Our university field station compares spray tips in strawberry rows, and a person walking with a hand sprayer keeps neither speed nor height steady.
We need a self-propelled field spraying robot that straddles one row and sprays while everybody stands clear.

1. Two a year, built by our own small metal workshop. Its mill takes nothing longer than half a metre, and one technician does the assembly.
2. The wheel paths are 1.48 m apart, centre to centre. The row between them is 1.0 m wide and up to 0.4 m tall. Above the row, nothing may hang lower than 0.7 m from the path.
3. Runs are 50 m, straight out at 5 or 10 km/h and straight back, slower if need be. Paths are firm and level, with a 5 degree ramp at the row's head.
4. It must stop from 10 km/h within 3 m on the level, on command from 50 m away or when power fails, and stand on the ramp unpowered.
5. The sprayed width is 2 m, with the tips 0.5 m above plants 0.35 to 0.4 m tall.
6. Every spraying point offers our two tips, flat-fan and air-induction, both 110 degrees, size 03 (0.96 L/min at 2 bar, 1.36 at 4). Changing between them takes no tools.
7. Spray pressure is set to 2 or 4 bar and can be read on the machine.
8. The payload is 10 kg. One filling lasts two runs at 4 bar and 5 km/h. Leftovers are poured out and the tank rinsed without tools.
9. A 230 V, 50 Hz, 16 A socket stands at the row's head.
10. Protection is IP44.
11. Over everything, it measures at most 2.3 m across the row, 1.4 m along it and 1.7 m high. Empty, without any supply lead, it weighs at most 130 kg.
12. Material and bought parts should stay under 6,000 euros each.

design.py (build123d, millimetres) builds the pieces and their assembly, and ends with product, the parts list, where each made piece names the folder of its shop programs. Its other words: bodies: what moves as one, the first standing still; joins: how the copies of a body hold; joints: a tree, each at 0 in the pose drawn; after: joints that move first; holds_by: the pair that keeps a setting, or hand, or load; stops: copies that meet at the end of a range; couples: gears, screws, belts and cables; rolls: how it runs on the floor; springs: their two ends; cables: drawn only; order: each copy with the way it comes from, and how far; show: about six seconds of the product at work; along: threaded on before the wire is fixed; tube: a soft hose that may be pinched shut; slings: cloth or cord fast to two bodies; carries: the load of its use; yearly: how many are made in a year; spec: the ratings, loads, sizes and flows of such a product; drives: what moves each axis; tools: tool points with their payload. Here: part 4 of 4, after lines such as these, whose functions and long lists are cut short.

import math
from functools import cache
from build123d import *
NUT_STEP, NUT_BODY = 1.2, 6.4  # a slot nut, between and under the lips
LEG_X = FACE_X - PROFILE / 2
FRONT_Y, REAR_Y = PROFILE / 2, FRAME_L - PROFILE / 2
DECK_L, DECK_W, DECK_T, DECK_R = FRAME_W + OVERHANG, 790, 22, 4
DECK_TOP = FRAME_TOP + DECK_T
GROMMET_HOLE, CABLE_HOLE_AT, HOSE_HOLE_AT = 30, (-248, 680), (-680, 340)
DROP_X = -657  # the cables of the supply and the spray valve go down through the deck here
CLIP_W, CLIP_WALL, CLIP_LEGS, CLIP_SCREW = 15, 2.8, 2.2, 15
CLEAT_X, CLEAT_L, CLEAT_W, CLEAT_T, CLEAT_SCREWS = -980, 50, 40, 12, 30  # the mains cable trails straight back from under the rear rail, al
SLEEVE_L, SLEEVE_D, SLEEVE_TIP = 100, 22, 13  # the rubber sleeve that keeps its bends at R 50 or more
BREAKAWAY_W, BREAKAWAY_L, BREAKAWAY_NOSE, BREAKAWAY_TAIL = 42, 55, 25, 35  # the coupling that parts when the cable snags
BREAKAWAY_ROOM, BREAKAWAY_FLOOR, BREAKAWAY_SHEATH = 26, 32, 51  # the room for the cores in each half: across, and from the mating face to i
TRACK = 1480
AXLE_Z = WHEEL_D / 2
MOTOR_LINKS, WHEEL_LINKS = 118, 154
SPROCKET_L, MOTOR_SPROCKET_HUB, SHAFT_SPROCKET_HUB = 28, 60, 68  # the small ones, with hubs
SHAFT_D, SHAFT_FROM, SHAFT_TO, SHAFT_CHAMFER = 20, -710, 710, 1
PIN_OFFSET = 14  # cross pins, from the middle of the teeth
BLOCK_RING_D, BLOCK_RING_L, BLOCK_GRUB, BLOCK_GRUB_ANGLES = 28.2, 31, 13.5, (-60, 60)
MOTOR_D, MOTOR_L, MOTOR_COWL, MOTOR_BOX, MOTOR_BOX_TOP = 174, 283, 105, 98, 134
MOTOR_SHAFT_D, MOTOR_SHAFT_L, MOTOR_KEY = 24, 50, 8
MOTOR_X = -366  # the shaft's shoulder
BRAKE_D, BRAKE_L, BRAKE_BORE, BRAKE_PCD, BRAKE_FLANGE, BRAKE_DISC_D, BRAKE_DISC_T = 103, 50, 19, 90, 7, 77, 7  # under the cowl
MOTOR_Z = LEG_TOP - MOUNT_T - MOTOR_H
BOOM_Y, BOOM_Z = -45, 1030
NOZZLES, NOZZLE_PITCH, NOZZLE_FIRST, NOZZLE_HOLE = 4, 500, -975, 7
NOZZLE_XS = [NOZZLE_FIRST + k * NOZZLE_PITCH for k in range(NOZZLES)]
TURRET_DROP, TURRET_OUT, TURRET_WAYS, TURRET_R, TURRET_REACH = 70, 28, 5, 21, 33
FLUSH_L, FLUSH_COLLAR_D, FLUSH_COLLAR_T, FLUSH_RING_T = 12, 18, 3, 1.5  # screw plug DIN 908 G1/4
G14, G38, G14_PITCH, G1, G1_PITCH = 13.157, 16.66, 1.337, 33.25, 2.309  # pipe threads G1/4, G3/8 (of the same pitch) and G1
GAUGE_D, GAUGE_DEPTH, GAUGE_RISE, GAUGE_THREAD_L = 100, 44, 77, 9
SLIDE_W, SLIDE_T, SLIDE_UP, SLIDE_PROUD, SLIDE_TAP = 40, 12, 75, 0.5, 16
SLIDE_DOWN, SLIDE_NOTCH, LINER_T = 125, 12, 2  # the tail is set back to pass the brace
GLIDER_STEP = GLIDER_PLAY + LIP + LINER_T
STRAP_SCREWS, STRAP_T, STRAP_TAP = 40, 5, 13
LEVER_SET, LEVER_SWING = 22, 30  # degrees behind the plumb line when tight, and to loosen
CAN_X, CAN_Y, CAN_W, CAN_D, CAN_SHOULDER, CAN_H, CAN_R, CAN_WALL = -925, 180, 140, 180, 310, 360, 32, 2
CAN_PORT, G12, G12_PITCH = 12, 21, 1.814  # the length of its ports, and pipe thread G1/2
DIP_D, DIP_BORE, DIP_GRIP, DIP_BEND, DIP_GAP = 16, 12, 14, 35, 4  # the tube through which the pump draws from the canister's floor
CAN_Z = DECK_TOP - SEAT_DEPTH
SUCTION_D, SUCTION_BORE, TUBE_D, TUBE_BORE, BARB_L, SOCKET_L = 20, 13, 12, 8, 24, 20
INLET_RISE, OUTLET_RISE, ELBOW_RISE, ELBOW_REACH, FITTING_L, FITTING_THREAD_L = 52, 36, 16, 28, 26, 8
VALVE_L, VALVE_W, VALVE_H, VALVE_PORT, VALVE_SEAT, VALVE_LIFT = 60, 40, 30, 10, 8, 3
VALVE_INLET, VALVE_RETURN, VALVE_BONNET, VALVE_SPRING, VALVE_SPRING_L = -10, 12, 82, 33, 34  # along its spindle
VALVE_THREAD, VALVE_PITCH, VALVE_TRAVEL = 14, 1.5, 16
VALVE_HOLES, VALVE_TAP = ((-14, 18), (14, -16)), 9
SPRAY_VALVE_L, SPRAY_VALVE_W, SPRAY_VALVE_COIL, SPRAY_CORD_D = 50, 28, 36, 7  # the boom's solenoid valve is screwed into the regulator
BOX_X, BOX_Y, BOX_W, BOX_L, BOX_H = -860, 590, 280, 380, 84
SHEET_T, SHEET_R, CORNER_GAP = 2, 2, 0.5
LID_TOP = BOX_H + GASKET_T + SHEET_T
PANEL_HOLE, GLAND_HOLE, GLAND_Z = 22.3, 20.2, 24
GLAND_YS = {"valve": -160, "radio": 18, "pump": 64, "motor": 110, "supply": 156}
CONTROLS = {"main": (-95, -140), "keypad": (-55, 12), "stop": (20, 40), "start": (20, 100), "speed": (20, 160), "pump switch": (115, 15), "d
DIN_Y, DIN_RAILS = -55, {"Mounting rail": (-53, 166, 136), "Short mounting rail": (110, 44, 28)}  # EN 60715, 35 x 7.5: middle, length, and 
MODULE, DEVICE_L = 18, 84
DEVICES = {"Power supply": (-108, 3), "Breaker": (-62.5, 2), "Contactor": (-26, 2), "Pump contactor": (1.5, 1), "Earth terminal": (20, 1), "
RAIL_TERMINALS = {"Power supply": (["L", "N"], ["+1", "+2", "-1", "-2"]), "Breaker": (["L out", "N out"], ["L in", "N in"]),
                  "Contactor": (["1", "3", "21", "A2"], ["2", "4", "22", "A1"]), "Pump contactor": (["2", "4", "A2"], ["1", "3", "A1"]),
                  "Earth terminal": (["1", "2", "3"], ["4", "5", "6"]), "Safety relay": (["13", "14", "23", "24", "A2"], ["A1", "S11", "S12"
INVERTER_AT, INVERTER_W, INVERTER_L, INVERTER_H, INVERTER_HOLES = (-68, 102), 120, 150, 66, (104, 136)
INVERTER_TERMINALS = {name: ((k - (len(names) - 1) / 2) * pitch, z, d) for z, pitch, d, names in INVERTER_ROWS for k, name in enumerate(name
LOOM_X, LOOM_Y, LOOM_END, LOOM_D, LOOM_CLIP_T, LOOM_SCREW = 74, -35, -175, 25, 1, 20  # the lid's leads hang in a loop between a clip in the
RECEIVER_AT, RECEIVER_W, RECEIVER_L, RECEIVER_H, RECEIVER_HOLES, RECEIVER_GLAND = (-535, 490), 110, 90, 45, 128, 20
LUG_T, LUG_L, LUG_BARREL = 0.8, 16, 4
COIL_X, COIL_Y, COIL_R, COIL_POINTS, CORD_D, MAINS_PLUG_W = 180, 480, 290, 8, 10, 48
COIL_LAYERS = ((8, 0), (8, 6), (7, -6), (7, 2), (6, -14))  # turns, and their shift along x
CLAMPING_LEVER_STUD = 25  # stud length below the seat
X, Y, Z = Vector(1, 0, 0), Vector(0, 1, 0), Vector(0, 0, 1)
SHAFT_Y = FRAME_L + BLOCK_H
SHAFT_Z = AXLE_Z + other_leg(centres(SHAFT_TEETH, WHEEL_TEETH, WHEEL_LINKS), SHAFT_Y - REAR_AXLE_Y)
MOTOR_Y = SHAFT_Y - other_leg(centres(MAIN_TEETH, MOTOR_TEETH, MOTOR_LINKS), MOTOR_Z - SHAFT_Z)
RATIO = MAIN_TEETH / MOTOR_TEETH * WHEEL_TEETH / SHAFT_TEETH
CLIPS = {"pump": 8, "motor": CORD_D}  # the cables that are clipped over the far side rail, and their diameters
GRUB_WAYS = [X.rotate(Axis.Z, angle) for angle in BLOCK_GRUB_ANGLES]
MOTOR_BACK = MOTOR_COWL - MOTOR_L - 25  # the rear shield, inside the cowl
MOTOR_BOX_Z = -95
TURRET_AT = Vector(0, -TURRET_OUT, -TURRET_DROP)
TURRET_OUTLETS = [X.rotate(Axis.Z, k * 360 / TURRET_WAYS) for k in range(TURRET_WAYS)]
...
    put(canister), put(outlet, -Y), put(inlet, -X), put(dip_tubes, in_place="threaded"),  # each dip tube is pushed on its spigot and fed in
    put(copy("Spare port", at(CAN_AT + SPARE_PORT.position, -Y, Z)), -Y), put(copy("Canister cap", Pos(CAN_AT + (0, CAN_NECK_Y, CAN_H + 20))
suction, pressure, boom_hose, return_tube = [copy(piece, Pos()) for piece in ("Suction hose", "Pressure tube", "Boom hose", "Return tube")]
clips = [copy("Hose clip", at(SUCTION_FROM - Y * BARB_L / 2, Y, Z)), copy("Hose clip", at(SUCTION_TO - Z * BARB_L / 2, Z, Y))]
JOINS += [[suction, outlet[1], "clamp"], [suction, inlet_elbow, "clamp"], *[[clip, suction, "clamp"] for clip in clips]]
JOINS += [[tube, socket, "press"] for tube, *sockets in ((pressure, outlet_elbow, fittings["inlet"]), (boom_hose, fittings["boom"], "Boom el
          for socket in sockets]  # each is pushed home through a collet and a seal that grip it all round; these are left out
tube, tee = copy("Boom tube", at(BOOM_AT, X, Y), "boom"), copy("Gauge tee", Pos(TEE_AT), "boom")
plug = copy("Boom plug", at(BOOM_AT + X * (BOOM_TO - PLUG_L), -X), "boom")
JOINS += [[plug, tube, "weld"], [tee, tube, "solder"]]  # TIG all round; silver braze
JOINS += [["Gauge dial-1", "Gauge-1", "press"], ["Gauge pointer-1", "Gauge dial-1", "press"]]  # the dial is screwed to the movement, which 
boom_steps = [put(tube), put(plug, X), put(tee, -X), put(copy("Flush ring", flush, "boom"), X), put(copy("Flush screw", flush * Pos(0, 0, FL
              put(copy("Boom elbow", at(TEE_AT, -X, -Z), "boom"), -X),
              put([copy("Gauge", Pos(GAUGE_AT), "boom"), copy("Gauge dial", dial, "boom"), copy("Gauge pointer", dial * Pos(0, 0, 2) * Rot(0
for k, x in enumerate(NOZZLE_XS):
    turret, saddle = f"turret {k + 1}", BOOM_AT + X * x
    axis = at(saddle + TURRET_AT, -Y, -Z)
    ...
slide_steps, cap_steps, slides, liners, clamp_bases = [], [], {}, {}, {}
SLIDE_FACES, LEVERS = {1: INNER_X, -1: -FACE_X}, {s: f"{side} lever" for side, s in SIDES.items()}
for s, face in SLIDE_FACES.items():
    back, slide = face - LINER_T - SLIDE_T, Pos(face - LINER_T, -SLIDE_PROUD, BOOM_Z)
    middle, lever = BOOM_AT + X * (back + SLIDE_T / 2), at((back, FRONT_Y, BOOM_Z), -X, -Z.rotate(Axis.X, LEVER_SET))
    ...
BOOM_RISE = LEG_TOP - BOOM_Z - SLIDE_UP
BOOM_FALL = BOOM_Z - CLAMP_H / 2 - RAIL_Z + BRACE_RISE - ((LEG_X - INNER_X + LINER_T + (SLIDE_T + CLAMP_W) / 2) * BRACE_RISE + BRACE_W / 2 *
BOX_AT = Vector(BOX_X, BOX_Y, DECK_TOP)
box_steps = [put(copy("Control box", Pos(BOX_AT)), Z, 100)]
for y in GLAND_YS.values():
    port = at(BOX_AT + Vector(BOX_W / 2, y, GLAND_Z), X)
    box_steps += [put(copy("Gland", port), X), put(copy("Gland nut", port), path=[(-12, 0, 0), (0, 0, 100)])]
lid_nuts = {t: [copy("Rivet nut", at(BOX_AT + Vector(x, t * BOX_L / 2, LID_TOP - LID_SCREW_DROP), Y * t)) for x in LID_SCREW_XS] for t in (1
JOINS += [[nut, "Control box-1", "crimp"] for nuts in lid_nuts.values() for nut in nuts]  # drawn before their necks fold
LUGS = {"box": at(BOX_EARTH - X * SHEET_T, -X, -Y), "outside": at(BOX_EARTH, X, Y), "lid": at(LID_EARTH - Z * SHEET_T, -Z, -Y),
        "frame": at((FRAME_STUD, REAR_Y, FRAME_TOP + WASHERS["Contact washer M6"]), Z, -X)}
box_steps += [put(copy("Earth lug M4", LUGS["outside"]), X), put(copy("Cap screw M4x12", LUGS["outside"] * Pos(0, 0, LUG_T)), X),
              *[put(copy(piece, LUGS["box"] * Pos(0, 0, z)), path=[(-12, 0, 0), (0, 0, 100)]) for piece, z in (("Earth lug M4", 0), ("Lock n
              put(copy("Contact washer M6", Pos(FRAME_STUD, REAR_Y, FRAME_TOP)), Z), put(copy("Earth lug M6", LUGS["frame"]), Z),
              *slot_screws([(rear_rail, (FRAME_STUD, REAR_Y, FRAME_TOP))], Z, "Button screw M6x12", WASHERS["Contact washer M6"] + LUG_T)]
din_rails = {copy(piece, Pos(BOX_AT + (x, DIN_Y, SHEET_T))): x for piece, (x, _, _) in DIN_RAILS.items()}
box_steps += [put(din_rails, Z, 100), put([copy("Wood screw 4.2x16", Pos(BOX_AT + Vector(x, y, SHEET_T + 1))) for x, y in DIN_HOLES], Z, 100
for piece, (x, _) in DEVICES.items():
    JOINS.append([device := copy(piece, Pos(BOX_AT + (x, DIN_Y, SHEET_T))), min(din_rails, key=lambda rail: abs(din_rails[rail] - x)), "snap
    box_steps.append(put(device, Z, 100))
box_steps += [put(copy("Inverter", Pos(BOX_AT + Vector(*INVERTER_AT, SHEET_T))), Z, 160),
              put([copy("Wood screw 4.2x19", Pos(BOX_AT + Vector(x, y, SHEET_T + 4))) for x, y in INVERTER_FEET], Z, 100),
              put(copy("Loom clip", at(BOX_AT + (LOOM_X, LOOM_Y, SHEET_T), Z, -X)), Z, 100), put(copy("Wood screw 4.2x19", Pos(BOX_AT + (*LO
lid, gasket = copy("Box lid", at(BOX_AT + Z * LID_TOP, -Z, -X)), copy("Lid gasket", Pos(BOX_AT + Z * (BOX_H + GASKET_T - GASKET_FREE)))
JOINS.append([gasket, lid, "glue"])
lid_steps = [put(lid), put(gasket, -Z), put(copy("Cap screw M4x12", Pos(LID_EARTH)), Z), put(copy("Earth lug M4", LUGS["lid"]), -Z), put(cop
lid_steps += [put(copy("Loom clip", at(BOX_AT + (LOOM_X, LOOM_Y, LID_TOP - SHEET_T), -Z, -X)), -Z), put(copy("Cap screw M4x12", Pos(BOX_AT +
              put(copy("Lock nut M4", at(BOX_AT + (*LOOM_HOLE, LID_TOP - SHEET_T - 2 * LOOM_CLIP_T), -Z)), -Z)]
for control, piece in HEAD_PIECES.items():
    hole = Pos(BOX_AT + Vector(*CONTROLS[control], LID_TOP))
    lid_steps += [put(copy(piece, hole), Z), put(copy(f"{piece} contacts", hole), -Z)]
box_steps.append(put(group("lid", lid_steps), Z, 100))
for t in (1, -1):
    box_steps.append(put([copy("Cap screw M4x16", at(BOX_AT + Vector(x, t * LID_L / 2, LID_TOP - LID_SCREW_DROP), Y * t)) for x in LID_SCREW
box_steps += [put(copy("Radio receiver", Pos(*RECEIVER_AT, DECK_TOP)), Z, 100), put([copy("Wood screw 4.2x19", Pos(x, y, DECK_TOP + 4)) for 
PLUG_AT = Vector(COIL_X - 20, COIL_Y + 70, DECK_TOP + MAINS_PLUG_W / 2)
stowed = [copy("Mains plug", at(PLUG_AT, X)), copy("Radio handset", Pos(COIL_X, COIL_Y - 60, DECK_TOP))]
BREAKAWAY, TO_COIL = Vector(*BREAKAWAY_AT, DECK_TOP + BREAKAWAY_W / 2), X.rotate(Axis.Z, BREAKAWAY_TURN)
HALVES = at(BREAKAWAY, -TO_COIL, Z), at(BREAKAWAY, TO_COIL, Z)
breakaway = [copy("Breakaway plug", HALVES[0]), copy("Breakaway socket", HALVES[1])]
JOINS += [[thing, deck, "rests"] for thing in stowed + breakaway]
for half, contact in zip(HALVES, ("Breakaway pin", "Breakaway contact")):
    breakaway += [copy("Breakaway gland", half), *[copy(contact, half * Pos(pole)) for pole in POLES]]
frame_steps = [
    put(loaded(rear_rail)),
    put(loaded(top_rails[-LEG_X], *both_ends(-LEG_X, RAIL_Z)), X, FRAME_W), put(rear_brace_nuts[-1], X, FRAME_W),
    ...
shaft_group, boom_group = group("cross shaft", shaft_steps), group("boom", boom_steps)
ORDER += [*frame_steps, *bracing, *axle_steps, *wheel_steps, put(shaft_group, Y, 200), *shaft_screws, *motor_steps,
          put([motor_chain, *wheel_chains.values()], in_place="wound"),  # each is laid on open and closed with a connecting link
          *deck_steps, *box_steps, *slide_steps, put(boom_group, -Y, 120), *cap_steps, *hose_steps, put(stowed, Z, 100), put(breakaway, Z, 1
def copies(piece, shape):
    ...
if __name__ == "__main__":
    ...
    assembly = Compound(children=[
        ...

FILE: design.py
        *copies("Lock nut M8", make_lock_nut(8, 13, 6.8, 9.2)),  # Lock nut M8
        *copies("Lock nut M16", make_lock_nut(16, 24, 14.8, 19.6)),  # Lock nut M16
        *copies("Nut M8", make_nut(8, 13, 6.8)),  # Nut M8
        *copies("Large washer M4", make_washer(4.3, 12, WASHERS["Large washer M4"])),  # Large washer M4
        *copies("Washer M6", make_washer(6.4, 12, WASHERS["Washer M6"])),  # Washer M6
        *copies("Washer M16", make_washer(17, 30, 3)),  # Washer M16
    ])


def made(piece, material, finish, **more):
    return {piece: {"folder": piece.lower().replace(" ", "_"), "material": material, "finish": finish, **more}}


def bought(name, *parts):
    """The pieces of one bought unit: (piece, material, finish, grams, threads...)."""
    return {piece: {"bought": name, "material": material, "finish": finish, "grams": grams, **({"threads": threads} if threads else {})} for piece, material, finish, grams, *threads in parts}


def thread(male, d, pitch, start, end):
    return {"male": male, "d": d, "pitch": pitch, "from": tuple(start), "to": tuple(end)}


def panel_device(piece, name, finish):
    return bought(name, (piece, "PA6", finish, 30, thread(True, 22, 1.5, Z * -1, Z * -14)), (f"{piece} contacts", "PA6", "grey plastic", 35, thread(False, 22, 1.5, Z * -SHEET_T, Z * -14)))


def hinge(name, point, axis, on="frame", **more):
    return {"name": name, "type": "hinge", "on": on, "moves": name, "at": tuple(point), "axis": tuple(axis), **more}


def cable(d, finish, start, leaving, bends, end, arriving):
    """Each bend is a point, or an Axis where a clip, grommet or socket sets the direction."""
    points = [p.position if isinstance(p, Axis) else Vector(p) for p in (start, *bends, end)]
    ways = [leaving, *[bend.direction if isinstance(bend, Axis) else ((b - a).normalized() + (c - b).normalized()).normalized()
                       for bend, a, b, c in zip(bends, points, points[1:], points[2:])], arriving]
    return {"d": d, "finish": finish, "through": [["frame", tuple(p), tuple(way)] for p, way in zip(points, ways)]}


def coil():
    """The mains cable, over 50 m of H07BQ-F 3 x 2.5 mm2, lies on the deck in loose layers: in from the rim and out again."""
    for layer, (turns, shift) in enumerate(COIL_LAYERS):
        for k in range(turns * COIL_POINTS):
            across = k / (turns * COIL_POINTS) if layer % 2 == 0 else 1 - k / (turns * COIL_POINTS)
            spoke = Y.rotate(Axis.Z, -k * 360 / COIL_POINTS)
            heap = layer * (CORD_D + 3 - 3 * spoke.X) + 2 * (1 + math.sin(k))
            yield Vector(COIL_X + shift, COIL_Y, DECK_TOP + CORD_D / 2 + heap) + spoke * (COIL_R - 6 * layer - across * turns * (CORD_D + 5))


def gland(name):
    """Where a cable's sheath ends, just inside the box; like all places in the box, measured from the middle of its floor."""
    return Vector(BOX_W / 2 - 12, GLAND_YS[name], GLAND_Z)

def lug(name):
    """The mouth of an earth lug's barrel."""
    return (LUGS[name] * Pos(LUG_L, 0, LUG_BARREL / 2 + 0.2)).position


def branch(end, track, strand):
    """The corners of a lead from its terminal to the trunk that runs across the box behind the rail. It has a track of its own there, and a strand of its own in the lid's loom."""
    device, name = end.split(": ")
    column, z = track % 9, 14 + 4 * (track // 9)
    trunk, aisle, front = 2 + 4 * column, 33 + 3.1 * column, -112 - 4 * column
    if device in DEVICES:
        side = name in RAIL_TERMINALS[device][1]
        x = DEVICES[device][0] + terminal_xs(device, side)[name]
        way = [(x, trunk, z)] if side else [(x, front, z), (aisle, front, z), (aisle, trunk, z)]
        return [(x, DIN_Y + (side - 0.5) * DEVICE_L, 30), *way]
    if device == "Inverter":
        y, high, _ = INVERTER_TERMINALS[name]
        return [(INVERTER_AT[0] + INVERTER_W / 2 - 1, INVERTER_AT[1] + y, SHEET_T + high), (aisle, INVERTER_AT[1] + y, z), (aisle, trunk, z)]
    if device in GLAND_YS:
        return [tuple(gland(device)), *([(BOX_W / 2 - 45, trunk, z)] if device == "radio" else [(aisle, GLAND_YS[device], z), (aisle, trunk, z)])]
    if end == "stud: box":
        x, y, high = lug("box") - BOX_AT
        return [(x, y, high), (x, y - 18, high), (aisle, y - 18, z), (aisle, trunk, z)]
    across, up = 3.2 * (strand % 5 - 2), 3.2 * (strand // 5 - 2)
    lane, low = LOOM_X + across, SHEET_T + LOOM_CLIP_T + LOOM_D / 2 - up
    top = LID_TOP - low
    loom = [(lane, LOOM_END - up, top), (lane, LOOM_END - up, low), (lane, LOOM_Y + 15, low), (lane, trunk, z)]
    if end == "stud: lid":
        x, y, high = lug("lid") - BOX_AT
        return [(x, y, high), (lane, y - 40, top), *loom]
    names, (x, y) = LID_TERMINALS[device], CONTROLS[device]
    x, y = x + math.copysign(15, LOOM_X - x), y + 9 * (names.index(name) - (len(names) - 1) / 2)
    way = [(20 - across, y, top), (20 - across, across, top), (lane, across, top)] if device == "main" else [(lane, y, top)]
    return [(x, y, LID_TOP - 22), *way, *loom]


def leads():
    """Each lead of WIRING, from terminal to terminal with its corners rounded."""
    strand = 0
    for track, (colour, d, *ends) in enumerate(WIRING):
        out, back = [branch(end, track, strand) for end in ends]
        strand += sum(end.split(": ")[0] in LID_TERMINALS or end == "stud: lid" for end in ends) == 1
        while out[-1] == back[-1]:
            out, back = out[:-1], back[:-1]
        points = []
        for point in map(Vector, out + back[:0:-1]):
            if len(points) > 1 and (point - points[-1]).length < 6 * d:
                point = (point + points.pop()) / 2
            points.append(point)
        points.append(Vector(back[0]))
        runs = [b - a for a, b in zip(points, points[1:])]
        rooms = [run.length * (0.9 if k in (0, len(runs) - 1) else 0.48) for k, run in enumerate(runs)]
        bends = [Axis(BOX_AT + corner + run.normalized() * s * min(12, *rooms[k:k + 2]), run) for k, corner in enumerate(points[1:-1]) for s, run in zip((-1, 1), runs[k:])]
        yield cable(d, colour, BOX_AT + points[0], runs[0].normalized(), bends, BOX_AT + points[-1], runs[-1].normalized())


def breakaway_cores():
    """From the sheath's end to the contacts, in both halves; live and neutral change sides between them."""
    for half, colours in zip(HALVES, ((GROUND, LIVE, NEUTRAL), (GROUND, NEUTRAL, LIVE))):
        for pole, (colour, d) in zip(POLES, colours):
            start, end = [(half * Pos(point)).position for point in (pole / 4 + Z * BREAKAWAY_SHEATH, pole + Z * BREAKAWAY_FLOOR)]
            yield cable(d, colour, start, -half.z_axis.direction, [], end, -half.z_axis.direction)


def clipped(name):
    """A cable's way out of its gland and through its clip on the deck."""
    return [Axis(BOX_AT + gland(name) + X * 40, X), *[Axis((s * CLIP_W / 2 - LEG_X, BOX_Y + GLAND_YS[name], DECK_TOP + CLIP_WALL + CLIPS[name] / 2), X) for s in (-1, 1)]]


def dropped(name):
    """A cable's way out of its gland and down through the grommet before it."""
    return [Axis(BOX_AT + gland(name) + X * 40, X), Axis((DROP_X, BOX_Y + GLAND_YS[name], DECK_TOP - DECK_T / 2), -Z)]


def down(dy):
    """A cable's way through the grommet between the motor rails."""
    return Axis((CABLE_HOLE_AT[0], CABLE_HOLE_AT[1] + dy, DECK_TOP - DECK_T / 2), -Z)


def on_motor(below, along):
    """A point under the motor's axis, measured along it from the shaft's shoulder."""
    return (motor_place * Pos(0, below, along)).position


ALU, RED, SLATE, NAVY, TEAL, BLUE, EARTH = "aluminium 6063-T6", "#a81414 paint", "#465a74 paint", "#1b2140 paint", "#0b6480 paint", "#3560b0 plastic", "#8fb020 plastic"
LID_TERMINALS = {"main": ["L in", "N in", "L out", "N out"], "keypad": ["socket"], "stop": ["11", "12", "21", "22"], "start": ["13", "14"],
                 "speed": ["high", "wiper", "low"], "direction": ["common", "forward", "reverse"], "spray": ["13", "14"], "pump switch": ["13", "14"]}
LIVE, NEUTRAL, GROUND, PLUS, MINUS, SIGNAL = ("brown plastic", 3), ("blue plastic", 3), (EARTH, 3), ("red plastic", 2), ("white plastic", 2), ("grey plastic", 2)  # 2.5 and 0.5 mm2
WIRING = [
    # Mains, each live with its neutral
    *[lead for live, neutral in (
        (("supply: L", "main: L in"), ("supply: N", "main: N in")),
        (("main: L out", "Breaker: L in"), ("main: N out", "Breaker: N in")),
        (("Breaker: L out", "Power supply: L"), ("Breaker: N out", "Power supply: N")),
        (("Breaker: L out", "Contactor: 1"), ("Breaker: N out", "Contactor: 3")),
        (("Contactor: 2", "Inverter: L"), ("Contactor: 4", "Inverter: N")),
        (("Contactor: 2", "Pump contactor: 1"), ("Contactor: 4", "Pump contactor: 3")),
        (("Pump contactor: 2", "pump: L"), ("Pump contactor: 4", "pump: N"))) for lead in ((*LIVE, *live), (*NEUTRAL, *neutral))],
    *[(f"{colour} plastic", 3, f"Inverter: {phase}", f"motor: {phase}") for colour, phase in zip(("brown", "black", "grey"), "UVW")],
    # Earth
    (*GROUND, "supply: PE", "Earth terminal: 4"), (*GROUND, "Earth terminal: 5", "Inverter: PE 1"), (*GROUND, "Inverter: PE 2", "motor: PE"),
    (*GROUND, "Earth terminal: 1", "pump: PE"), (*GROUND, "Earth terminal: 2", "stud: box"), (*GROUND, "Earth terminal: 6", "stud: lid"),
    # The safety relay watches two channels, each through its own contact of the stop button and its own stop relay in the receiver
    (*PLUS, "Power supply: +1", "Safety relay: A1"), (*MINUS, "Safety relay: A2", "Power supply: -1"),
    (*PLUS, "Safety relay: S11", "stop: 11"), (*PLUS, "stop: 12", "radio: stop 1 in"), (*PLUS, "radio: stop 1 out", "Safety relay: S12"),
    (*PLUS, "Safety relay: S21", "stop: 21"), (*PLUS, "stop: 22", "radio: stop 2 in"), (*PLUS, "radio: stop 2 out", "Safety relay: S22"),
    # It is reset by the start button through the contactor's mirror contact, so not while the contactor sticks
    (*PLUS, "Safety relay: S12", "start: 13"), (*PLUS, "start: 14", "Contactor: 21"), (*PLUS, "Contactor: 22", "Safety relay: S34"),
    # Its first output holds the contactor in
    (*PLUS, "Power supply: +1", "Safety relay: 13"), (*PLUS, "Safety relay: 14", "Contactor: A1"), (*MINUS, "Contactor: A2", "Power supply: -1"),
    # Its second feeds the inverter's safe torque off, and through the inverter's relay the brake's coil
    (*PLUS, "Power supply: +2", "Safety relay: 23"), (*PLUS, "Safety relay: 24", "Inverter: STO"), (*PLUS, "Safety relay: 24", "Inverter: relay in"),
    (*PLUS, "Inverter: relay out", "motor: brake +"), (*MINUS, "motor: brake -", "Power supply: -2"), (*MINUS, "Inverter: 0 V", "Power supply: -2"),
    # The receiver's supply, and the commons of the commands, which are live only while the first output is
    (*PLUS, "Power supply: +2", "radio: +"), (*MINUS, "radio: -", "Contactor: A2"),
    (*PLUS, "Contactor: A1", "radio: common"), (*PLUS, "Safety relay: 14", "pump switch: 13"), (*PLUS, "pump switch: 13", "direction: common"), (*PLUS, "direction: common", "spray: 13"),
    # Travel, pump and spray, from the lid or by radio
    (*SIGNAL, "direction: forward", "Inverter: FWD"), (*SIGNAL, "direction: reverse", "Inverter: REV"), (*SIGNAL, "radio: forward", "Inverter: FWD"), (*SIGNAL, "radio: reverse", "Inverter: REV"),
    (*PLUS, "pump switch: 14", "Pump contactor: A1"), (*PLUS, "radio: pump", "Pump contactor: A1"), (*MINUS, "Pump contactor: A2", "Safety relay: A2"),
    (*PLUS, "radio: spray", "spray: 14"), (*PLUS, "spray: 14", "valve: +"), (*MINUS, "valve: -", "Pump contactor: A2"),
    # Speed, and its display
    (*SIGNAL, "Inverter: 10 V", "speed: high"), (*SIGNAL, "speed: wiper", "Inverter: speed"), (*SIGNAL, "speed: low", "Inverter: GND"), ("black plastic", 3, "Inverter: keypad", "keypad: socket"),
    # The motor cable's screen ends in a sleeved tail at the inverter; its other end is clamped in the motor's metal gland
    (*GROUND, "motor: screen", "Inverter: PE 2"),
]
STANDARD = {"Button screw M6x12": "ISO7380 M6x12", "Button screw M6x35": "ISO7380 M6x35", "Button screw M8x16": "ISO7380 M8x16", "Button screw M8x25": "ISO7380 M8x25",
            "Cap screw M4x12": "ISO4762 M4x12", "Cap screw M4x16": "ISO4762 M4x16", "Cap screw M4x25": "ISO4762 M4x25", "Cap screw M4x30": "ISO4762 M4x30", "Cap screw M6x70": "ISO4762 M6x70",
            "Cap screw M8x16": "ISO4762 M8x16", "Cap screw M8x20": "ISO4762 M8x20", "Cap screw M8x30": "ISO4762 M8x30", "Cap screw M8x40": "ISO4762 M8x40",
            "Hex bolt M8x45": "ISO4017 M8x45", "Set screw M6x5": "ISO4026 M6x5", "Set screw M6x10": "ISO4026 M6x10",
            "Wood screw 4.2x16": "TAPPING 4.2x16", "Wood screw 4.2x19": "TAPPING 4.2x19", "Lock nut M4": "ISO10511 M4", "Lock nut M8": "ISO7040 M8", "Lock nut M16": "ISO7040 M16",
            "Nut M8": "ISO4032 M8", "Washer M6": "ISO7089 M6", "Washer M16": "ISO7089 M16"}
SPROCKET_THREAD = thread(False, 6, 1, (0, MOTOR_SPROCKET_HUB / 2, PIN_OFFSET), (0, MOTOR_SHAFT_D / 2, PIN_OFFSET))
PORT_THREAD = thread(True, G12, G12_PITCH, Z * 0, Z * -CAN_PORT)
CAP_THREAD = thread(False, 18, 1.5, Z * 0, Z * -9)
MOTOR_TORQUE, MOTOR_RPM = 10.1, 1420
VALVE_HOME = 360 * VALVE_TRAVEL / VALVE_PITCH
SPRAY_VALVE_INLET = (solenoid * Pos(SPRAY_PLUG)).position
MOTOR_GLAND = Vector(MOTOR_X - MOTOR_BOX_Z, MOTOR_Y + MOTOR_BOX / 2 + 22, MOTOR_Z - 104)
RECEIVER_INLET = Vector(*RECEIVER_AT, DECK_TOP + GLAND_Z) + Y * RECEIVER_L / 2

product = {
    "name": "Strawberry field spraying robot",
    "yearly": 2,  # a university workshop builds it for its own trials
    "pieces": {
        **made("Leg", ALU, "aluminium"), **made("Cross rail", ALU, "aluminium"), **made("Side rail", ALU, "aluminium"),
        **made("Corner cube", "aluminium 6061-T6", "black paint"), **made("Corner angle", ALU, "aluminium"),
        **made("Long brace", ALU, "aluminium"), **made("Short brace", ALU, "aluminium"), **made("Tie bar", ALU, "aluminium"),
        **made("Deck", "plywood", "beech"), **made("Axle bracket", "mild steel S235", RED),
        **made("Front axle", "structural steel S355", RED), **made("Rear axle", "structural steel S355", RED),
        **made("Sprocket carrier", "aluminium 6061-T6", "aluminium"), **made("Canister cradle", "aluminium 5052-H32", "aluminium"), **made("Main sprocket", "steel C45", "zinc steel"),
        **made("Sprocket hub", "steel C45", "zinc steel"), **made("Cross shaft", "stainless steel 304", "stainless steel"), **made("Shaft hanger", ALU, "aluminium"),
        **made("Boom tube", "stainless steel 304", "stainless steel"), **made("Boom plug", "stainless steel 304", "stainless steel"), **made("Gauge tee", "brass CW617N", "brass"),
        **made("Boom slide", "aluminium 6061-T6", "aluminium"), **made("Slide liner", "PTFE", "white plastic"), **made("Clamp base", "aluminium 6061-T6", SLATE), **made("Clamp cap", "aluminium 6061-T6", SLATE),
        **made("Motor plate", "aluminium 5052-H32", "aluminium"), **made("Control box", "aluminium 5052-H32", "#b4bac4 paint"), **made("Box lid", "aluminium 5052-H32", "#b4bac4 paint"),
        **bought("pneumatic wheel 4.00-8 with block tread, 400 x 106, ball bearings 6204, turned hub 55 h9, four holes on 100, 200 kg", ("Tyre", "rubber", "black rubber", 1750), ("Rim", "mild steel S235", RED, 1300),
                 ("Wheel bearing", "bearing steel 100Cr6", "steel", 65), ("Wheel inner rings", "bearing steel 100Cr6", "steel", 150)),
        **bought("plate sprocket 08B-1, 38 teeth, sold bored to 72 H7 and with four holes 9 on 100", ("Wheel sprocket", "steel C45", "blackened steel", 740)),
        **bought("sprocket 08B-1, 21 teeth, sold bored to 20 and cross-drilled 6", ("Shaft sprocket", "steel C45", "blackened steel", 830)),
        **bought("sprocket 08B-1, 19 teeth, bore 24, keyway 8", ("Motor sprocket", "steel C45", "blackened steel", 610, SPROCKET_THREAD)),
        **bought(f"roller chain 08B-1, simplex, {MOTOR_LINKS} pitches with the connecting link", ("Motor chain", "steel", "blackened steel", 1040)),
        **bought(f"roller chain 08B-1, simplex, {WHEEL_LINKS} pitches with the connecting link", ("Wheel chain", "steel", "blackened steel", 1360)),
        **bought("cast-iron pedestal bearing unit P204 with insert UC204 and two set screws", ("Pillow block", "cast iron", "#2a3850 paint", 588),
                 ("Pillow block ring", "bearing steel 100Cr6", "steel", 72, *[thread(False, 6, 1, Z * BLOCK_GRUB + way * BLOCK_RING_D / 2, Z * BLOCK_GRUB + way * SHAFT_D / 2) for way in GRUB_WAYS])),
        **bought("slotted spring pin ISO 8752 6 x 40, heavy duty, 26.04 kN", ("Cross pin", "spring steel", "oiled spring steel", 5.289)),
        **bought("IEC foot motor 90L B3, 1.5 kW, 1420 rpm, 230 V in delta, IP55, with spring-applied brake 8 N m and hand release, coil 24 V 1.04 A with varistor",
                 ("Motor housing", "aluminium", NAVY, 3700), ("Motor stator", "electrical steel M400-50A", "copper", 6100),
                 ("Motor cowl", "mild steel", NAVY, 375), ("Motor bearing", "bearing steel 100Cr6", "steel", 130), ("Motor rotor", "steel C45", "steel", 4100),
                 ("Motor brake", "mild steel S235", "zinc steel", 1787), ("Motor brake lever", "mild steel S235", "zinc steel", 100), ("Motor brake disc", "aluminium", "black", 144)),
        **bought("self-priming jet pump on its induction motor, 230 V 750 W, with capacitor and thermal cut-out, 50 m head, G1, IP44",
                 ("Pump casing", "stainless steel 304", "chrome", 950, thread(False, G1, G1_PITCH, PUMP_INLET, PUMP_INLET + Y * 15), thread(False, G1, G1_PITCH, PUMP_OUTLET, PUMP_OUTLET - Z * 18)),
                 ("Pump ejector", "PP-GF30", "black plastic", 300), ("Pump impeller", "stainless steel 304", "stainless steel", 200), ("Pump back plate", "stainless steel 304", "chrome", 320),
                 ("Pump seal", "carbon and ceramic in EPDM rubber", "black", 25), ("Pump motor", "aluminium", TEAL, 1450), ("Pump stator", "electrical steel M400-50A", "copper", 3100),
                 ("Pump bearing", "bearing steel 100Cr6", "steel", 37), ("Pump rotor", "stainless steel 420", "steel", 1400), ("Pump cowl", "mild steel", "#48505c paint", 260),
                 ("Pump terminal box", "ABS V0", "black plastic", 190)),
        **bought("canister 7.5 L, HDPE, with vented cap and three spin-welded threaded ports",
                 ("Canister", "HDPE", "#eee8dc plastic", 480, thread(True, 45, 4, (0, CAN_NECK_Y, CAN_H + 2), (0, CAN_NECK_Y, CAN_H + 20)),
                  *[thread(False, d, pitch, port.position, port.position - port.direction * CAN_PORT) for port, d, pitch in CAN_PORTS]),
                 ("Canister cap", "HDPE", "white plastic", 14, thread(False, 45, 4, Z * -16, Z * 0))),
        **bought("dry-break quick coupling, tank thread G1/2 to hose 13 mm, both halves valved, PP and EPDM, Kv 2.5",
                 ("Canister outlet", "PP", "#1c74a8 plastic", 18, PORT_THREAD), ("Suction coupling", "PP", "#1c74a8 plastic", 16)),
        **bought("dry-break quick coupling, tank thread G1/2 to push-in tube 12, both halves valved, PP and EPDM, Kv 2.5",
                 ("Canister inlet", "PP", "black plastic", 18, PORT_THREAD), ("Return coupling", "PP", "black plastic", 18)),
        **bought("capped elbow G1/4, PP", ("Spare port", "PP", "black plastic", 10, thread(True, G14, G14_PITCH, Z * 0, Z * -10))),
        **bought("hose barb elbow 13 mm on a G1 reducing nipple, nickel-plated brass", ("Inlet elbow", "brass", "nickel", 190, thread(True, G1, G1_PITCH, Z * 0, Z * -14))),
        **bought("all-metal push-in elbow for tube 12 on a G1 reducing bush, 16 bar", ("Outlet elbow", "brass", "nickel", 140, thread(True, G1, G1_PITCH, Z * 0, Z * -14))),
        **bought("all-metal push-in elbow for water, G1/4 to tube 12, 16 bar", ("Boom elbow", "brass", "nickel", 40, thread(True, G14, G14_PITCH, Z * 0, Z * -9))),
        **bought("all-metal push-in fitting for water, G3/8 to tube 12, straight, 16 bar", ("Tube fitting", "brass", "nickel", 40, thread(True, G38, G14_PITCH, Z * 0, Z * -FITTING_THREAD_L))),
        **bought("sprayer pressure regulator, a sprung bypass valve with handwheel, 0.5 to 4.4 bar, 30 L/min, three ports G3/8, two brass inserts M4",
                 ("Valve body", "PP-GF30", "black plastic", 95, thread(False, VALVE_THREAD, VALVE_PITCH, Z * VALVE_BONNET, Z * (VALVE_SPRING + VALVE_SPRING_L - VALVE_TRAVEL - 2)),
                  *[thread(False, G38, G14_PITCH, mouth, mouth + way * VALVE_PORT) for mouth, way in VALVE_PORTS],
                  *[thread(False, 4, 0.7, (x, VALVE_H / 2, z), (x, VALVE_H / 2 - VALVE_TAP, z)) for x, z in VALVE_HOLES]),
                 ("Valve spindle", "PA6-GF30", "black", 28, thread(True, VALVE_THREAD, VALVE_PITCH, Z * (VALVE_SPRING + VALVE_SPRING_L), Z * (VALVE_BONNET + VALVE_TRAVEL))),
                 ("Valve poppet", "stainless steel 304", "stainless steel", 16), ("Valve spring", "stainless spring steel 301", "stainless steel", 2.5)),
        **bought("solenoid valve 2/2 for water, shut without current, G3/8 male to female, seat 8 mm, Kv 1.2, 10 bar, coil 24 V 8 W with varistor, IP65",
                 ("Spray valve", "PA6-GF30", "black plastic", 190, thread(True, G38, G14_PITCH, X * -SPRAY_VALVE_L / 2, X * (-SPRAY_VALVE_L / 2 - FITTING_THREAD_L)),
                  thread(False, G38, G14_PITCH, X * SPRAY_VALVE_L / 2, X * (SPRAY_VALVE_L / 2 - VALVE_PORT))),
                 ("Spray valve plunger", "stainless steel 430", "stainless steel", 32)),
        "Suction hose": {"bought": "braided suction hose 13 x 20, 0.9 m", "material": "rubber EPDM", "finish": BLUE, "grams": 180, "tube": SUCTION_D},
        **{piece: {"bought": f"polyurethane tube 12 x 8, 10 bar, {metres} m", "material": "TPU", "finish": BLUE, "grams": round(75 * metres), "tube": TUBE_D}
           for piece, metres in (("Pressure tube", 1.6), ("Boom hose", 1.2), ("Return tube", 0.4))},
        "Dip tube": {"bought": "silicone hose 12 x 16, 0.13 m", "material": "silicone", "finish": "white plastic", "grams": 13, "tube": DIP_D},
        **bought("worm-drive hose clip 12 to 22, stainless", ("Hose clip", "stainless steel 304", "stainless steel", 8)),
        **bought("pressure gauge 100, 0 to 6 bar, G1/4 below", ("Gauge", "stainless steel 304", "#a4a8ac paint", 290, thread(True, G14, G14_PITCH, Z * 0, Z * -GAUGE_THREAD_L)),
                 ("Gauge dial", "aluminium", "white paint", 10), ("Gauge pointer", "aluminium", "black paint", 1)),
        **bought("five-way nozzle body for 20 mm pipe, with saddle O-ring, detent and anti-drip diaphragm, 10 bar",
                 ("Nozzle holder", "PP-GF30", "black plastic", 70, *[thread(False, 4, 0.7, (0, t * STRAP_SCREWS / 2, -0.4), (0, t * STRAP_SCREWS / 2, -STRAP_TAP)) for t in (1, -1)]), ("Nozzle strap", "PP-GF30", "black plastic", 10),
                 ("Turret", "PP-GF30", "black plastic", 35, *[thread(True, 18, 1.5, way * TURRET_REACH, way * (TURRET_REACH - 10)) for way in TURRET_OUTLETS])),
        **bought("red nozzle cap with seal, strainer and flat-fan tip 110-03", ("Red cap", "acetal (POM)", "#d0281c plastic", 8, CAP_THREAD)),
        **bought("yellow nozzle cap with seal, strainer and air-induction tip 110-03", ("Yellow cap", "acetal (POM)", "#f0be28 plastic", 8, CAP_THREAD)),
        **bought("black nozzle cap with seal, strainer and flat-fan tip 110-03", ("Black cap", "acetal (POM)", "black plastic", 8, CAP_THREAD)),
        **bought("black nozzle cap with seal, strainer and air-induction tip 110-03", ("Black air cap", "acetal (POM)", "black plastic", 8, CAP_THREAD)),
        **bought("shut-off nozzle cap with seal", ("Spare cap", "acetal (POM)", "black plastic", 3, CAP_THREAD)),
        **bought("screw plug DIN908 G1/4, stainless, hexagon socket 6", ("Flush screw", "stainless steel 316", "stainless steel", 16, thread(True, G14, G14_PITCH, Z * 0, Z * -FLUSH_L))),
        **bought("flat sealing ring for G1/4, 13.3 x 18 x 1.5, nylon", ("Flush ring", "PA6", "white plastic", 0.2)),
        **bought("T-slot glider for slot 8, acetal with PTFE, brass thread M4", ("Slot glider", "acetal (POM)", "black plastic", 6, thread(False, 4, 0.7, Z * GLIDER_STEP, Z * -NUT_BODY))),
        **bought("adjustable clamping lever M8 x 25, lever 78 mm, zinc", ("Lever insert", "mild steel", "blackened steel", 35.2, thread(True, 8, 1.25, Z * 0, Z * -CLAMPING_LEVER_STUD)),
                 ("Clamping lever", "zinc die casting", "black paint", 101)),
        **bought("sensorless vector frequency inverter with torque limit, flux braking, safe torque off, brake relay, motor overload trip, through-panel heat sink and flange seal, "
                 "230 V single-phase in, 1.5 kW, 7 A out, 10.5 A peak", ("Inverter", "aluminium", "dark grey paint", 1200)),
        **bought("circuit breaker C16, 2-pole, 230 V", ("Breaker", "PA6-GF30 V0", "white plastic", 200)),
        **bought("power supply for rail, 230 V to 24 V 2.5 A, class II, with input fuse and current limit", ("Power supply", "PC V0", "grey plastic", 190)),
        **bought("modular contactor 230 V 25 A, 2 NO and an NC mirror contact, coil 24 V DC", ("Contactor", "PA6-GF30 V0", "white plastic", 230)),
        **bought("modular contactor 230 V 25 A, 2 NO, coil 24 V DC", ("Pump contactor", "PA6-GF30 V0", "white plastic", 130)),
        **bought("two-channel safety relay for rail, 24 V, with cross-short detection and monitored start, 2 force-guided NO, 6 A", ("Safety relay", "PA6 V0", "yellow plastic", 190)),
        **bought("earth terminal block for rail, 6 x 4 mm2", ("Earth terminal", "PA6 V0", EARTH, 45)),
        **{piece: entry for name, (_, length, _) in DIN_RAILS.items()
           for piece, entry in bought(f"mounting rail EN 60715 35 x 7.5, {length} long", (name, "galvanised steel DX51D", "zinc steel", round(0.35 * length))).items()},
        **bought("self-adhesive foam strip 8 x 6, EPDM", ("Lid gasket", "foam", "black rubber", 10)),
        **bought("cable gland M20 x 1.5, cable 7 to 13 mm, nylon, IP68", ("Gland", "PA6", "light grey plastic", 13, thread(True, 20, 1.5, Z * 0, Z * -9)),
                 ("Gland nut", "PA6", "light grey plastic", 2, thread(False, 20, 1.5, Z * -SHEET_T, Z * (-SHEET_T - 6)))),
        **panel_device("Cam switch", "rotary main switch 230 V 20 A, 0-1, 2-pole, 22 mm hole", "#12303c plastic"),
        **panel_device("Emergency stop", "emergency stop mushroom for a 22 mm hole, latching, 2 NC, 24 V 3 A", "red plastic"),
        **panel_device("Start button", "start button for a 22 mm hole, 1 NO, 24 V 3 A", "green plastic"),
        **panel_device("Spray button", "blue push button for a 22 mm hole, momentary, 1 NO, 24 V 3 A", "blue plastic"),
        **panel_device("Direction switch", "forward-off-reverse selector for a 22 mm hole, spring return to off, 2 NO, 24 V", "black plastic"),
        **panel_device("Pump switch", "off-on selector for a 22 mm hole, 1 NO, 24 V 3 A", "black plastic"),
        **panel_device("Speed knob", "panel potentiometer 22 mm, 10k linear, with knob", "black plastic"),
        **panel_device("Keypad", "the inverter's remote keypad with display, for a 22 mm hole, IP65", "dark grey plastic"),
        **bought("industrial radio receiver 24 V, two monitored stop relays and four command relays, IP66", ("Radio receiver", "PC-ABS", "dark grey plastic", 400)),
        **bought("industrial radio handset with its own cells, three hold-to-run keys, an on-off key and a two-channel stop button, range 100 m, IP65", ("Radio handset", "PC-ABS", "dark grey plastic", 200)),
        **bought("mains plug, Schuko, 230 V 16 A, with 30 mA residual-current trip, type F, IP44", ("Mains plug", "PC V0", "black plastic", 190)),
        **bought("half of a two-screw strain relief clamp for cable 10 mm, ribbed, grooved for a bend sleeve, screws M6", ("Cleat half", "PA6-GF30", "black plastic", 24)),
        **bought(f"tapered bend sleeve with collar for cable 10 mm, {SLEEVE_L} long", ("Bend sleeve", "rubber EPDM", "black rubber", 21)),
        **bought("in-line breakaway coupling for mains cable, 230 V 16 A, two poles and earth, shuttered, IP44, parts at a pull of 90 N",
                 ("Breakaway plug", "PA6 V0", "black plastic", 62), ("Breakaway socket", "PA6 V0", "black plastic", 108), ("Breakaway pin", "brass", "nickel", 2.5),
                 ("Breakaway contact", "brass", "nickel", 11), ("Breakaway gland", "TPU", "black rubber", 9)),
        **bought(f"nylon P-clip for a bundle of {LOOM_D} mm, screw M4", ("Loom clip", "PA6", "black plastic", 1.4)),
        **bought("long-necked rubber grommet for a 30 mm hole in 22 mm board", ("Grommet", "rubber EPDM", "black rubber", 9)),
        **{piece: entry for d in (8, CORD_D, TUBE_D) for piece, entry in bought(f"rubber-lined steel cable clip for {d} mm, screw M6", (f"Cable clip {d}", "mild steel", "black rubber", 11)).items()},
        **bought("bare crimp ring lug for an M4 earth stud, 2.5 mm2", ("Earth lug M4", "copper", "tin", 1)),
        **bought("bare crimp ring lug for an M6 earth stud, 2.5 mm2", ("Earth lug M6", "copper", "tin", 1.4)),
        **bought("blind rivet nut M4, reduced head, sheet 0.5-3, steel", ("Rivet nut", "zinc steel", "zinc steel", 1.1, thread(False, 4, 0.7, Z * -5.5, Z * -10))),
        **bought("T-slot nut for profile, slot 8, M6, drop-in with ball, steel", ("Slot nut M6", "mild steel", "zinc steel", 13.9, thread(False, 6, 1, Z * NUT_STEP, Z * -NUT_BODY))),
        **bought("T-slot nut for profile, slot 8, M8, drop-in with ball, steel", ("Slot nut M8", "mild steel", "zinc steel", 12.6, thread(False, 8, 1.25, Z * NUT_STEP, Z * -NUT_BODY))),
        **bought("ribbed safety washer S8, 13 x 0.8", ("Safety washer M8", "spring steel", "zinc steel", 0.5)),
        **bought("toothed contact washer M6, 14 x 1.2", ("Contact washer M6", "spring steel", "zinc steel", 1.2)),
        **bought("large washer ISO7093 M4, 12 x 1", ("Large washer M4", "mild steel", "zinc steel", 0.8)),
        **bought("heavy washer DIN 7349 M8, 21 x 4", ("Heavy washer M8", "mild steel", "zinc steel", 9)),
        **{piece: {"bought": size, "finish": "zinc steel"} for piece, size in STANDARD.items()},
    },

    "bodies": BODIES,
    "joins": JOINS,
    "joints": [
        *[hinge(f"{side} {end} wheel", (s * TRACK / 2, y, AXLE_Z), X) for side, s in SIDES.items() for end, y in AXLE_YS.items()],
        hinge("cross shaft", (0, SHAFT_Y, SHAFT_Z), X),
        hinge("motor rotor", (MOTOR_X, MOTOR_Y, MOTOR_Z), X),
        hinge("pump rotor", PUMP_AT, Y),
        hinge("valve spindle", VALVE_AT, X, type="screw", pitch=VALVE_PITCH, range=[0, VALVE_HOME], holds_by=["Valve body-1", "Valve spindle-1"]),
        hinge("valve poppet", VALVE_AT, -X, type="slide", range=[0, VALVE_LIFT], holds_by="load"),
        hinge("spray valve", SPRAY_VALVE_AT, Y, type="slide", range=[0, VALVE_LIFT]),
        {"name": "boom", "type": "slide", "on": "frame", "moves": "boom", "at": (INNER_X, FRONT_Y, BOOM_Z), "axis": (0, 0, 1), "range": [-BOOM_FALL, BOOM_RISE],
         "after": {lever: LEVER_SWING for lever in LEVERS.values()}, "holds_by": [liners[1], legs[1, FRONT_Y]]},  # the far slide is clamped in the same way
        # One swing frees the slide; lifted off its teeth and set back, a lever unscrews altogether
        *[hinge(LEVERS[s], (face - LINER_T - SLIDE_T, FRONT_Y, BOOM_Z), -X, "boom", type="screw", pitch=1.25, range=[0, LEVER_SWING]) for s, face in SLIDE_FACES.items()],
        *[hinge(f"turret {k + 1}", BOOM_AT + X * x + TURRET_AT, Y, "boom", holds_by=[f"Nozzle holder-{k + 1}", f"Turret-{k + 1}"]) for k, x in enumerate(NOZZLE_XS)],
    ],
    "stops": [{"joint": "boom", "at": BOOM_RISE, "between": [slides[1], front_rail]}, {"joint": "boom", "at": -BOOM_FALL, "between": [clamp_bases[1], "Long brace-1"]},
              {"joint": "valve spindle", "at": VALVE_HOME, "between": ["Valve spindle-1", "Valve body-1"]},
              *[{"joint": joint, "at": end, "between": pair} for joint, pair in (("valve poppet", ["Valve poppet-1", "Valve body-1"]), ("spray valve", ["Spray valve plunger-1", "Spray valve-1"]))
                for end in (0, VALVE_LIFT)]],
    "springs": [{"copy": "Valve spring-1", "from": ["valve poppet", tuple(VALVE_AT - X * VALVE_SPRING)], "to": ["valve spindle", tuple(VALVE_AT - X * (VALVE_SPRING + VALVE_SPRING_L))]}],
    "slings": [[boom_hose, "frame", "boom"]],  # soft, and fast to both
    "couples": [
        {"follows": "cross shaft", "drive": "motor rotor", "between": [main_sprocket, "Motor sprocket-1"], "belt": motor_chain},
        *[{"follows": f"{side} rear wheel", "drive": "cross shaft", "between": [wheel_sprockets[s], shaft_sprockets[s]], "belt": wheel_chains[s]} for side, s in SIDES.items()],
    ],
    "rolls": {"along": [0, -1, 0], "wheels": [[wheel, tyre] for wheel, tyre in tyres.items()], "driven_by": "near rear wheel"},  # both rear wheels drive
    # 5 and 10 km/h come at about 13 and 25 Hz, and the inverter is set to go no higher than 27; the tyres pull 250 N at the motor's rating, and 375 N at its peak.
    # Vector control makes up for the motor's slip under load, and the keypad shows the speed in km/h.
    # The inverter's ramps last 2.5 s up and 1.6 s down. It drives with full torque both ways, and only its braking is limited, to the brake's 8 N m.
    # A stop on the level takes 5.3 N m; whether the unloaded rear tyres hold that is to be tested.
    "drives": [
        {"joint": "motor rotor", "by": ["Motor stator-1", "Motor rotor-1"], "rated": MOTOR_TORQUE, "peak": 1.5 * MOTOR_TORQUE, "speed": 6 * MOTOR_RPM, "brake": True},
        {"joint": "pump rotor", "by": ["Pump stator-1", "Pump rotor-1"], "rated": 2.5, "peak": 5, "speed": 6 * 2850},
        {"joint": "spray valve", "by": ["Spray valve-1", "Spray valve plunger-1"], "rated": 8, "peak": 8, "speed": 100},
    ],
    "tools": [{"on": canister, "at": (CAN_X, CAN_Y, CAN_Z + CAN_H / 2), "payload_kg": 10}],
    "carries": [{"on": [canister], "newtons": 100}],
    # Mains, 230 V 50 Hz 16 A: plug with 30 mA trip, trailing cable, breakaway coupling, a tail of 0.6 m, bend sleeve, cleat, main switch, breaker, contactor.
    # The cable drags with 50 N. If it snags or runs out, the coupling parts at 90 N, under the cable's 113, and the lost mains closes the brake.
    # On the way back, at walking pace, a helper winds it onto the reel that stands on the ground at the row's head.
    # Control, 24 V, 2 A of the power supply's 2.5: safety relay, both contactors, brake, spray valve, radio receiver and all buttons. The supply takes live and neutral from the breaker's load side.
    # Drive, 3 x 230 V at 50 Hz and less in proportion, 6 A and 9 A peak: contactor, inverter, screened 4 x 1 + 2 x 0.5 mm2 cable, motor in delta. There is no encoder.
    # Brake, 24 V 1.04 A: the safety relay, the inverter's relay, the thin pair of the motor's cable, terminal box, coil.
    # Pump, 230 V 4.5 A: contactor, pump contactor, black 3 x 1.5 mm2 cable, terminal box with capacitor and thermal cut-out.
    # Spray valve, 24 V 0.33 A: spray button or key, 2 x 0.75 mm2 cable, plug on its coil.
    # Commands: the operator stands clear with the handset; the receiver's 12 x 0.5 mm2 cable joins its relays to the safety relay and to the lid's selectors and spray button.
    # Travel and spray run only while a key is held, so the carrier can't drive off alone. The pump is switched on for a run, and always has the return to deliver into.
    # Speed, 10 V from the inverter: potentiometer to its speed input.
    # Earth: from the terminal on the rail to a stud each in box and lid, on from the box to a screw of its own in the frame, and by the cables' earth cores to both motors.
    # Either stop button, a lost radio signal or lost mains drops the safety relay. One of its outputs drops the contactor and all commands, the other opens safe torque off and closes the brake,
    # so the carrier stops even if the contactor sticks. Only the start button resets it, and only after both channels and the contactor have opened.
    # The lid's leads have over 300 of free length between their two clips, so the lid lifts off and lies face down beside the box with all of them connected.
    "cables": [
        cable(CORD_D, "#8a8280 plastic", BOX_AT + gland("supply"), X,
              [*dropped("supply"), Axis((DROP_X - 45, 746, 1112), -X), Axis((CLEAT_X + 36, 744, CLEAT_AT.Z), -X), Axis(CLEAT_AT - Y * CLEAT_W / 2, Y), Axis(CLEAT_AT + Y * (CLEAT_W / 2 + SLEEVE_L), Y),
               Axis((-915, 985, 1125), (1, 0, 0.3)), (-810, 930, 1170), (-730, 840, 1200), Axis(BREAKAWAY - TO_COIL * (BREAKAWAY_L + BREAKAWAY_TAIL), TO_COIL)], BREAKAWAY - TO_COIL * BREAKAWAY_SHEATH, TO_COIL),
        cable(CORD_D, "#8a8280 plastic", BREAKAWAY + TO_COIL * BREAKAWAY_SHEATH, TO_COIL,
              [Axis(BREAKAWAY + TO_COIL * (BREAKAWAY_L + BREAKAWAY_TAIL), TO_COIL), (-410, 730, 1194), Axis((-280, 768, DECK_TOP + CORD_D / 2), X), *coil()], PLUG_AT, X),
        cable(SPRAY_CORD_D, "black rubber", BOX_AT + gland("valve"), X,
              [*dropped("valve"), Axis((DROP_X - 32, 428, 1130), -X), Axis(SPRAY_VALVE_INLET, -X)], SPRAY_VALVE_INLET - X * 15, -X),
        # Both motors' cables cross the first chain above the deck, and come down between the motor rails.
        cable(CORD_D, "black rubber", BOX_AT + gland("motor"), X,
              [*clipped("motor"), (-420, 700, 1192), Axis((-300, 690, 1222), X), down(5), (-252, 650, 1020), (-265, 540, 932)], MOTOR_GLAND, -Y),
        cable(4, "black rubber", on_motor(79, MOTOR_BOX_Z - MOTOR_BOX / 2), X, [Axis(on_motor(79, MOTOR_BACK), X)], on_motor(BRAKE_D / 2, MOTOR_BACK - 28), Z),  # to the brake's coil
        cable(8, "black rubber", BOX_AT + gland("pump"), X,
              [*clipped("pump"), (-420, 660, 1191), Axis((-296, 670, 1218), X), down(-6), Axis((-248, 630, 1126), -Y), Axis((-248, 218, 1126), -Y),
               Axis((-248, 178, 1086), -Z), (-254, 172, 1040), (-272, 130, 1018), (-284, 65, 1048), (-283, -5, 1092), (-303, -30, 1144), (-318, -18, 1192), (-345, 30, 1215), (-372, 115, 1265),
               (-364, 152, 1335), Axis(PUMP_AT + PUMP_GLAND - X * 4, X)], PUMP_AT + PUMP_GLAND + X * 32, X),
        cable(CORD_D, "black rubber", BOX_AT + gland("radio"), X, [Axis(BOX_AT + gland("radio") + X * 145, X), Axis(RECEIVER_INLET + Y * RECEIVER_GLAND, -Y)], RECEIVER_INLET, -Y),
        cable(3, EARTH, lug("outside"), Y, [(-720, 803, 1222), (-712, 803, 1178)], lug("frame"), X),
        *leads(), *breakaway_cores(),
    ],
    "order": ORDER,
    "show": [
        {"move": {lever: LEVER_SWING for lever in LEVERS.values()}, "seconds": 0.3},
        {"move": {"boom": -70}, "seconds": 0.8},
        {"move": {lever: 0 for lever in LEVERS.values()}, "seconds": 0.3},
        {"move": {f"turret {k + 1}": 360 for k in range(NOZZLES)}, "seconds": 0.9},
        {"move": {"valve spindle": VALVE_HOME / 2, "valve poppet": VALVE_LIFT / 2, "pump rotor": 720}, "seconds": 0.7},
        {"move": {"spray valve": VALVE_LIFT, "pump rotor": 900}, "seconds": 0.1},
        {"move": {"motor rotor": 360 * RATIO, "pump rotor": 4320}, "seconds": 3.1, "steady": True},
    ],
    "spec": {
        "grams": 120000,
        "volts": 230, "watts": 2250, "ip": 44,
        "mates": [["Gauge tee-1", "G1/4"]],
        "loads": [{"joint": "cross shaft", "newton_metres": 45}, {"in": tube, "bar": 5}],  # the motor at its peak, and the pump against shut nozzles
        # The regulator holds 2 or 4 bar on the gauge, at which the four tips give 3.8 or 5.4 litres a minute, and sends the rest back under the liquid, which stirs it.
        # It is preset with the turrets on their shut-off caps, and trimmed while the tips run into cups. The spray keys open the spray valve while the pump runs on.
        "flows": [
            {"of": "water", "bar": 4, "in": tuple((ports[0] * Pos(DIP_MOUTH - X * 6)).position), "out": tuple(BOOM_INLET + Z * 4), "open": {"spray valve": VALVE_LIFT}, "shut": {"spray valve": 0}, "bore": 5},
            {"of": "water", "bar": 4, "in": tuple(TUBE_ENDS["inlet"] + Y * 4), "out": tuple((ports[1] * Pos(DIP_MOUTH - X * 6)).position), "open": {"valve poppet": VALVE_LIFT}, "shut": {"valve poppet": 0}, "bore": 5},
            {"of": "water", "bar": 4, "in": tuple(BOOM_INLET + Z * 4), "out": tuple(BOOM_AT + X * NOZZLE_XS[-1] + TURRET_AT - Z * (TURRET_REACH + 8)),
             "open": {"turret 4": 0}, "shut": {"turret 4": 180 / TURRET_WAYS}, "bore": 4},
        ],
    },
}
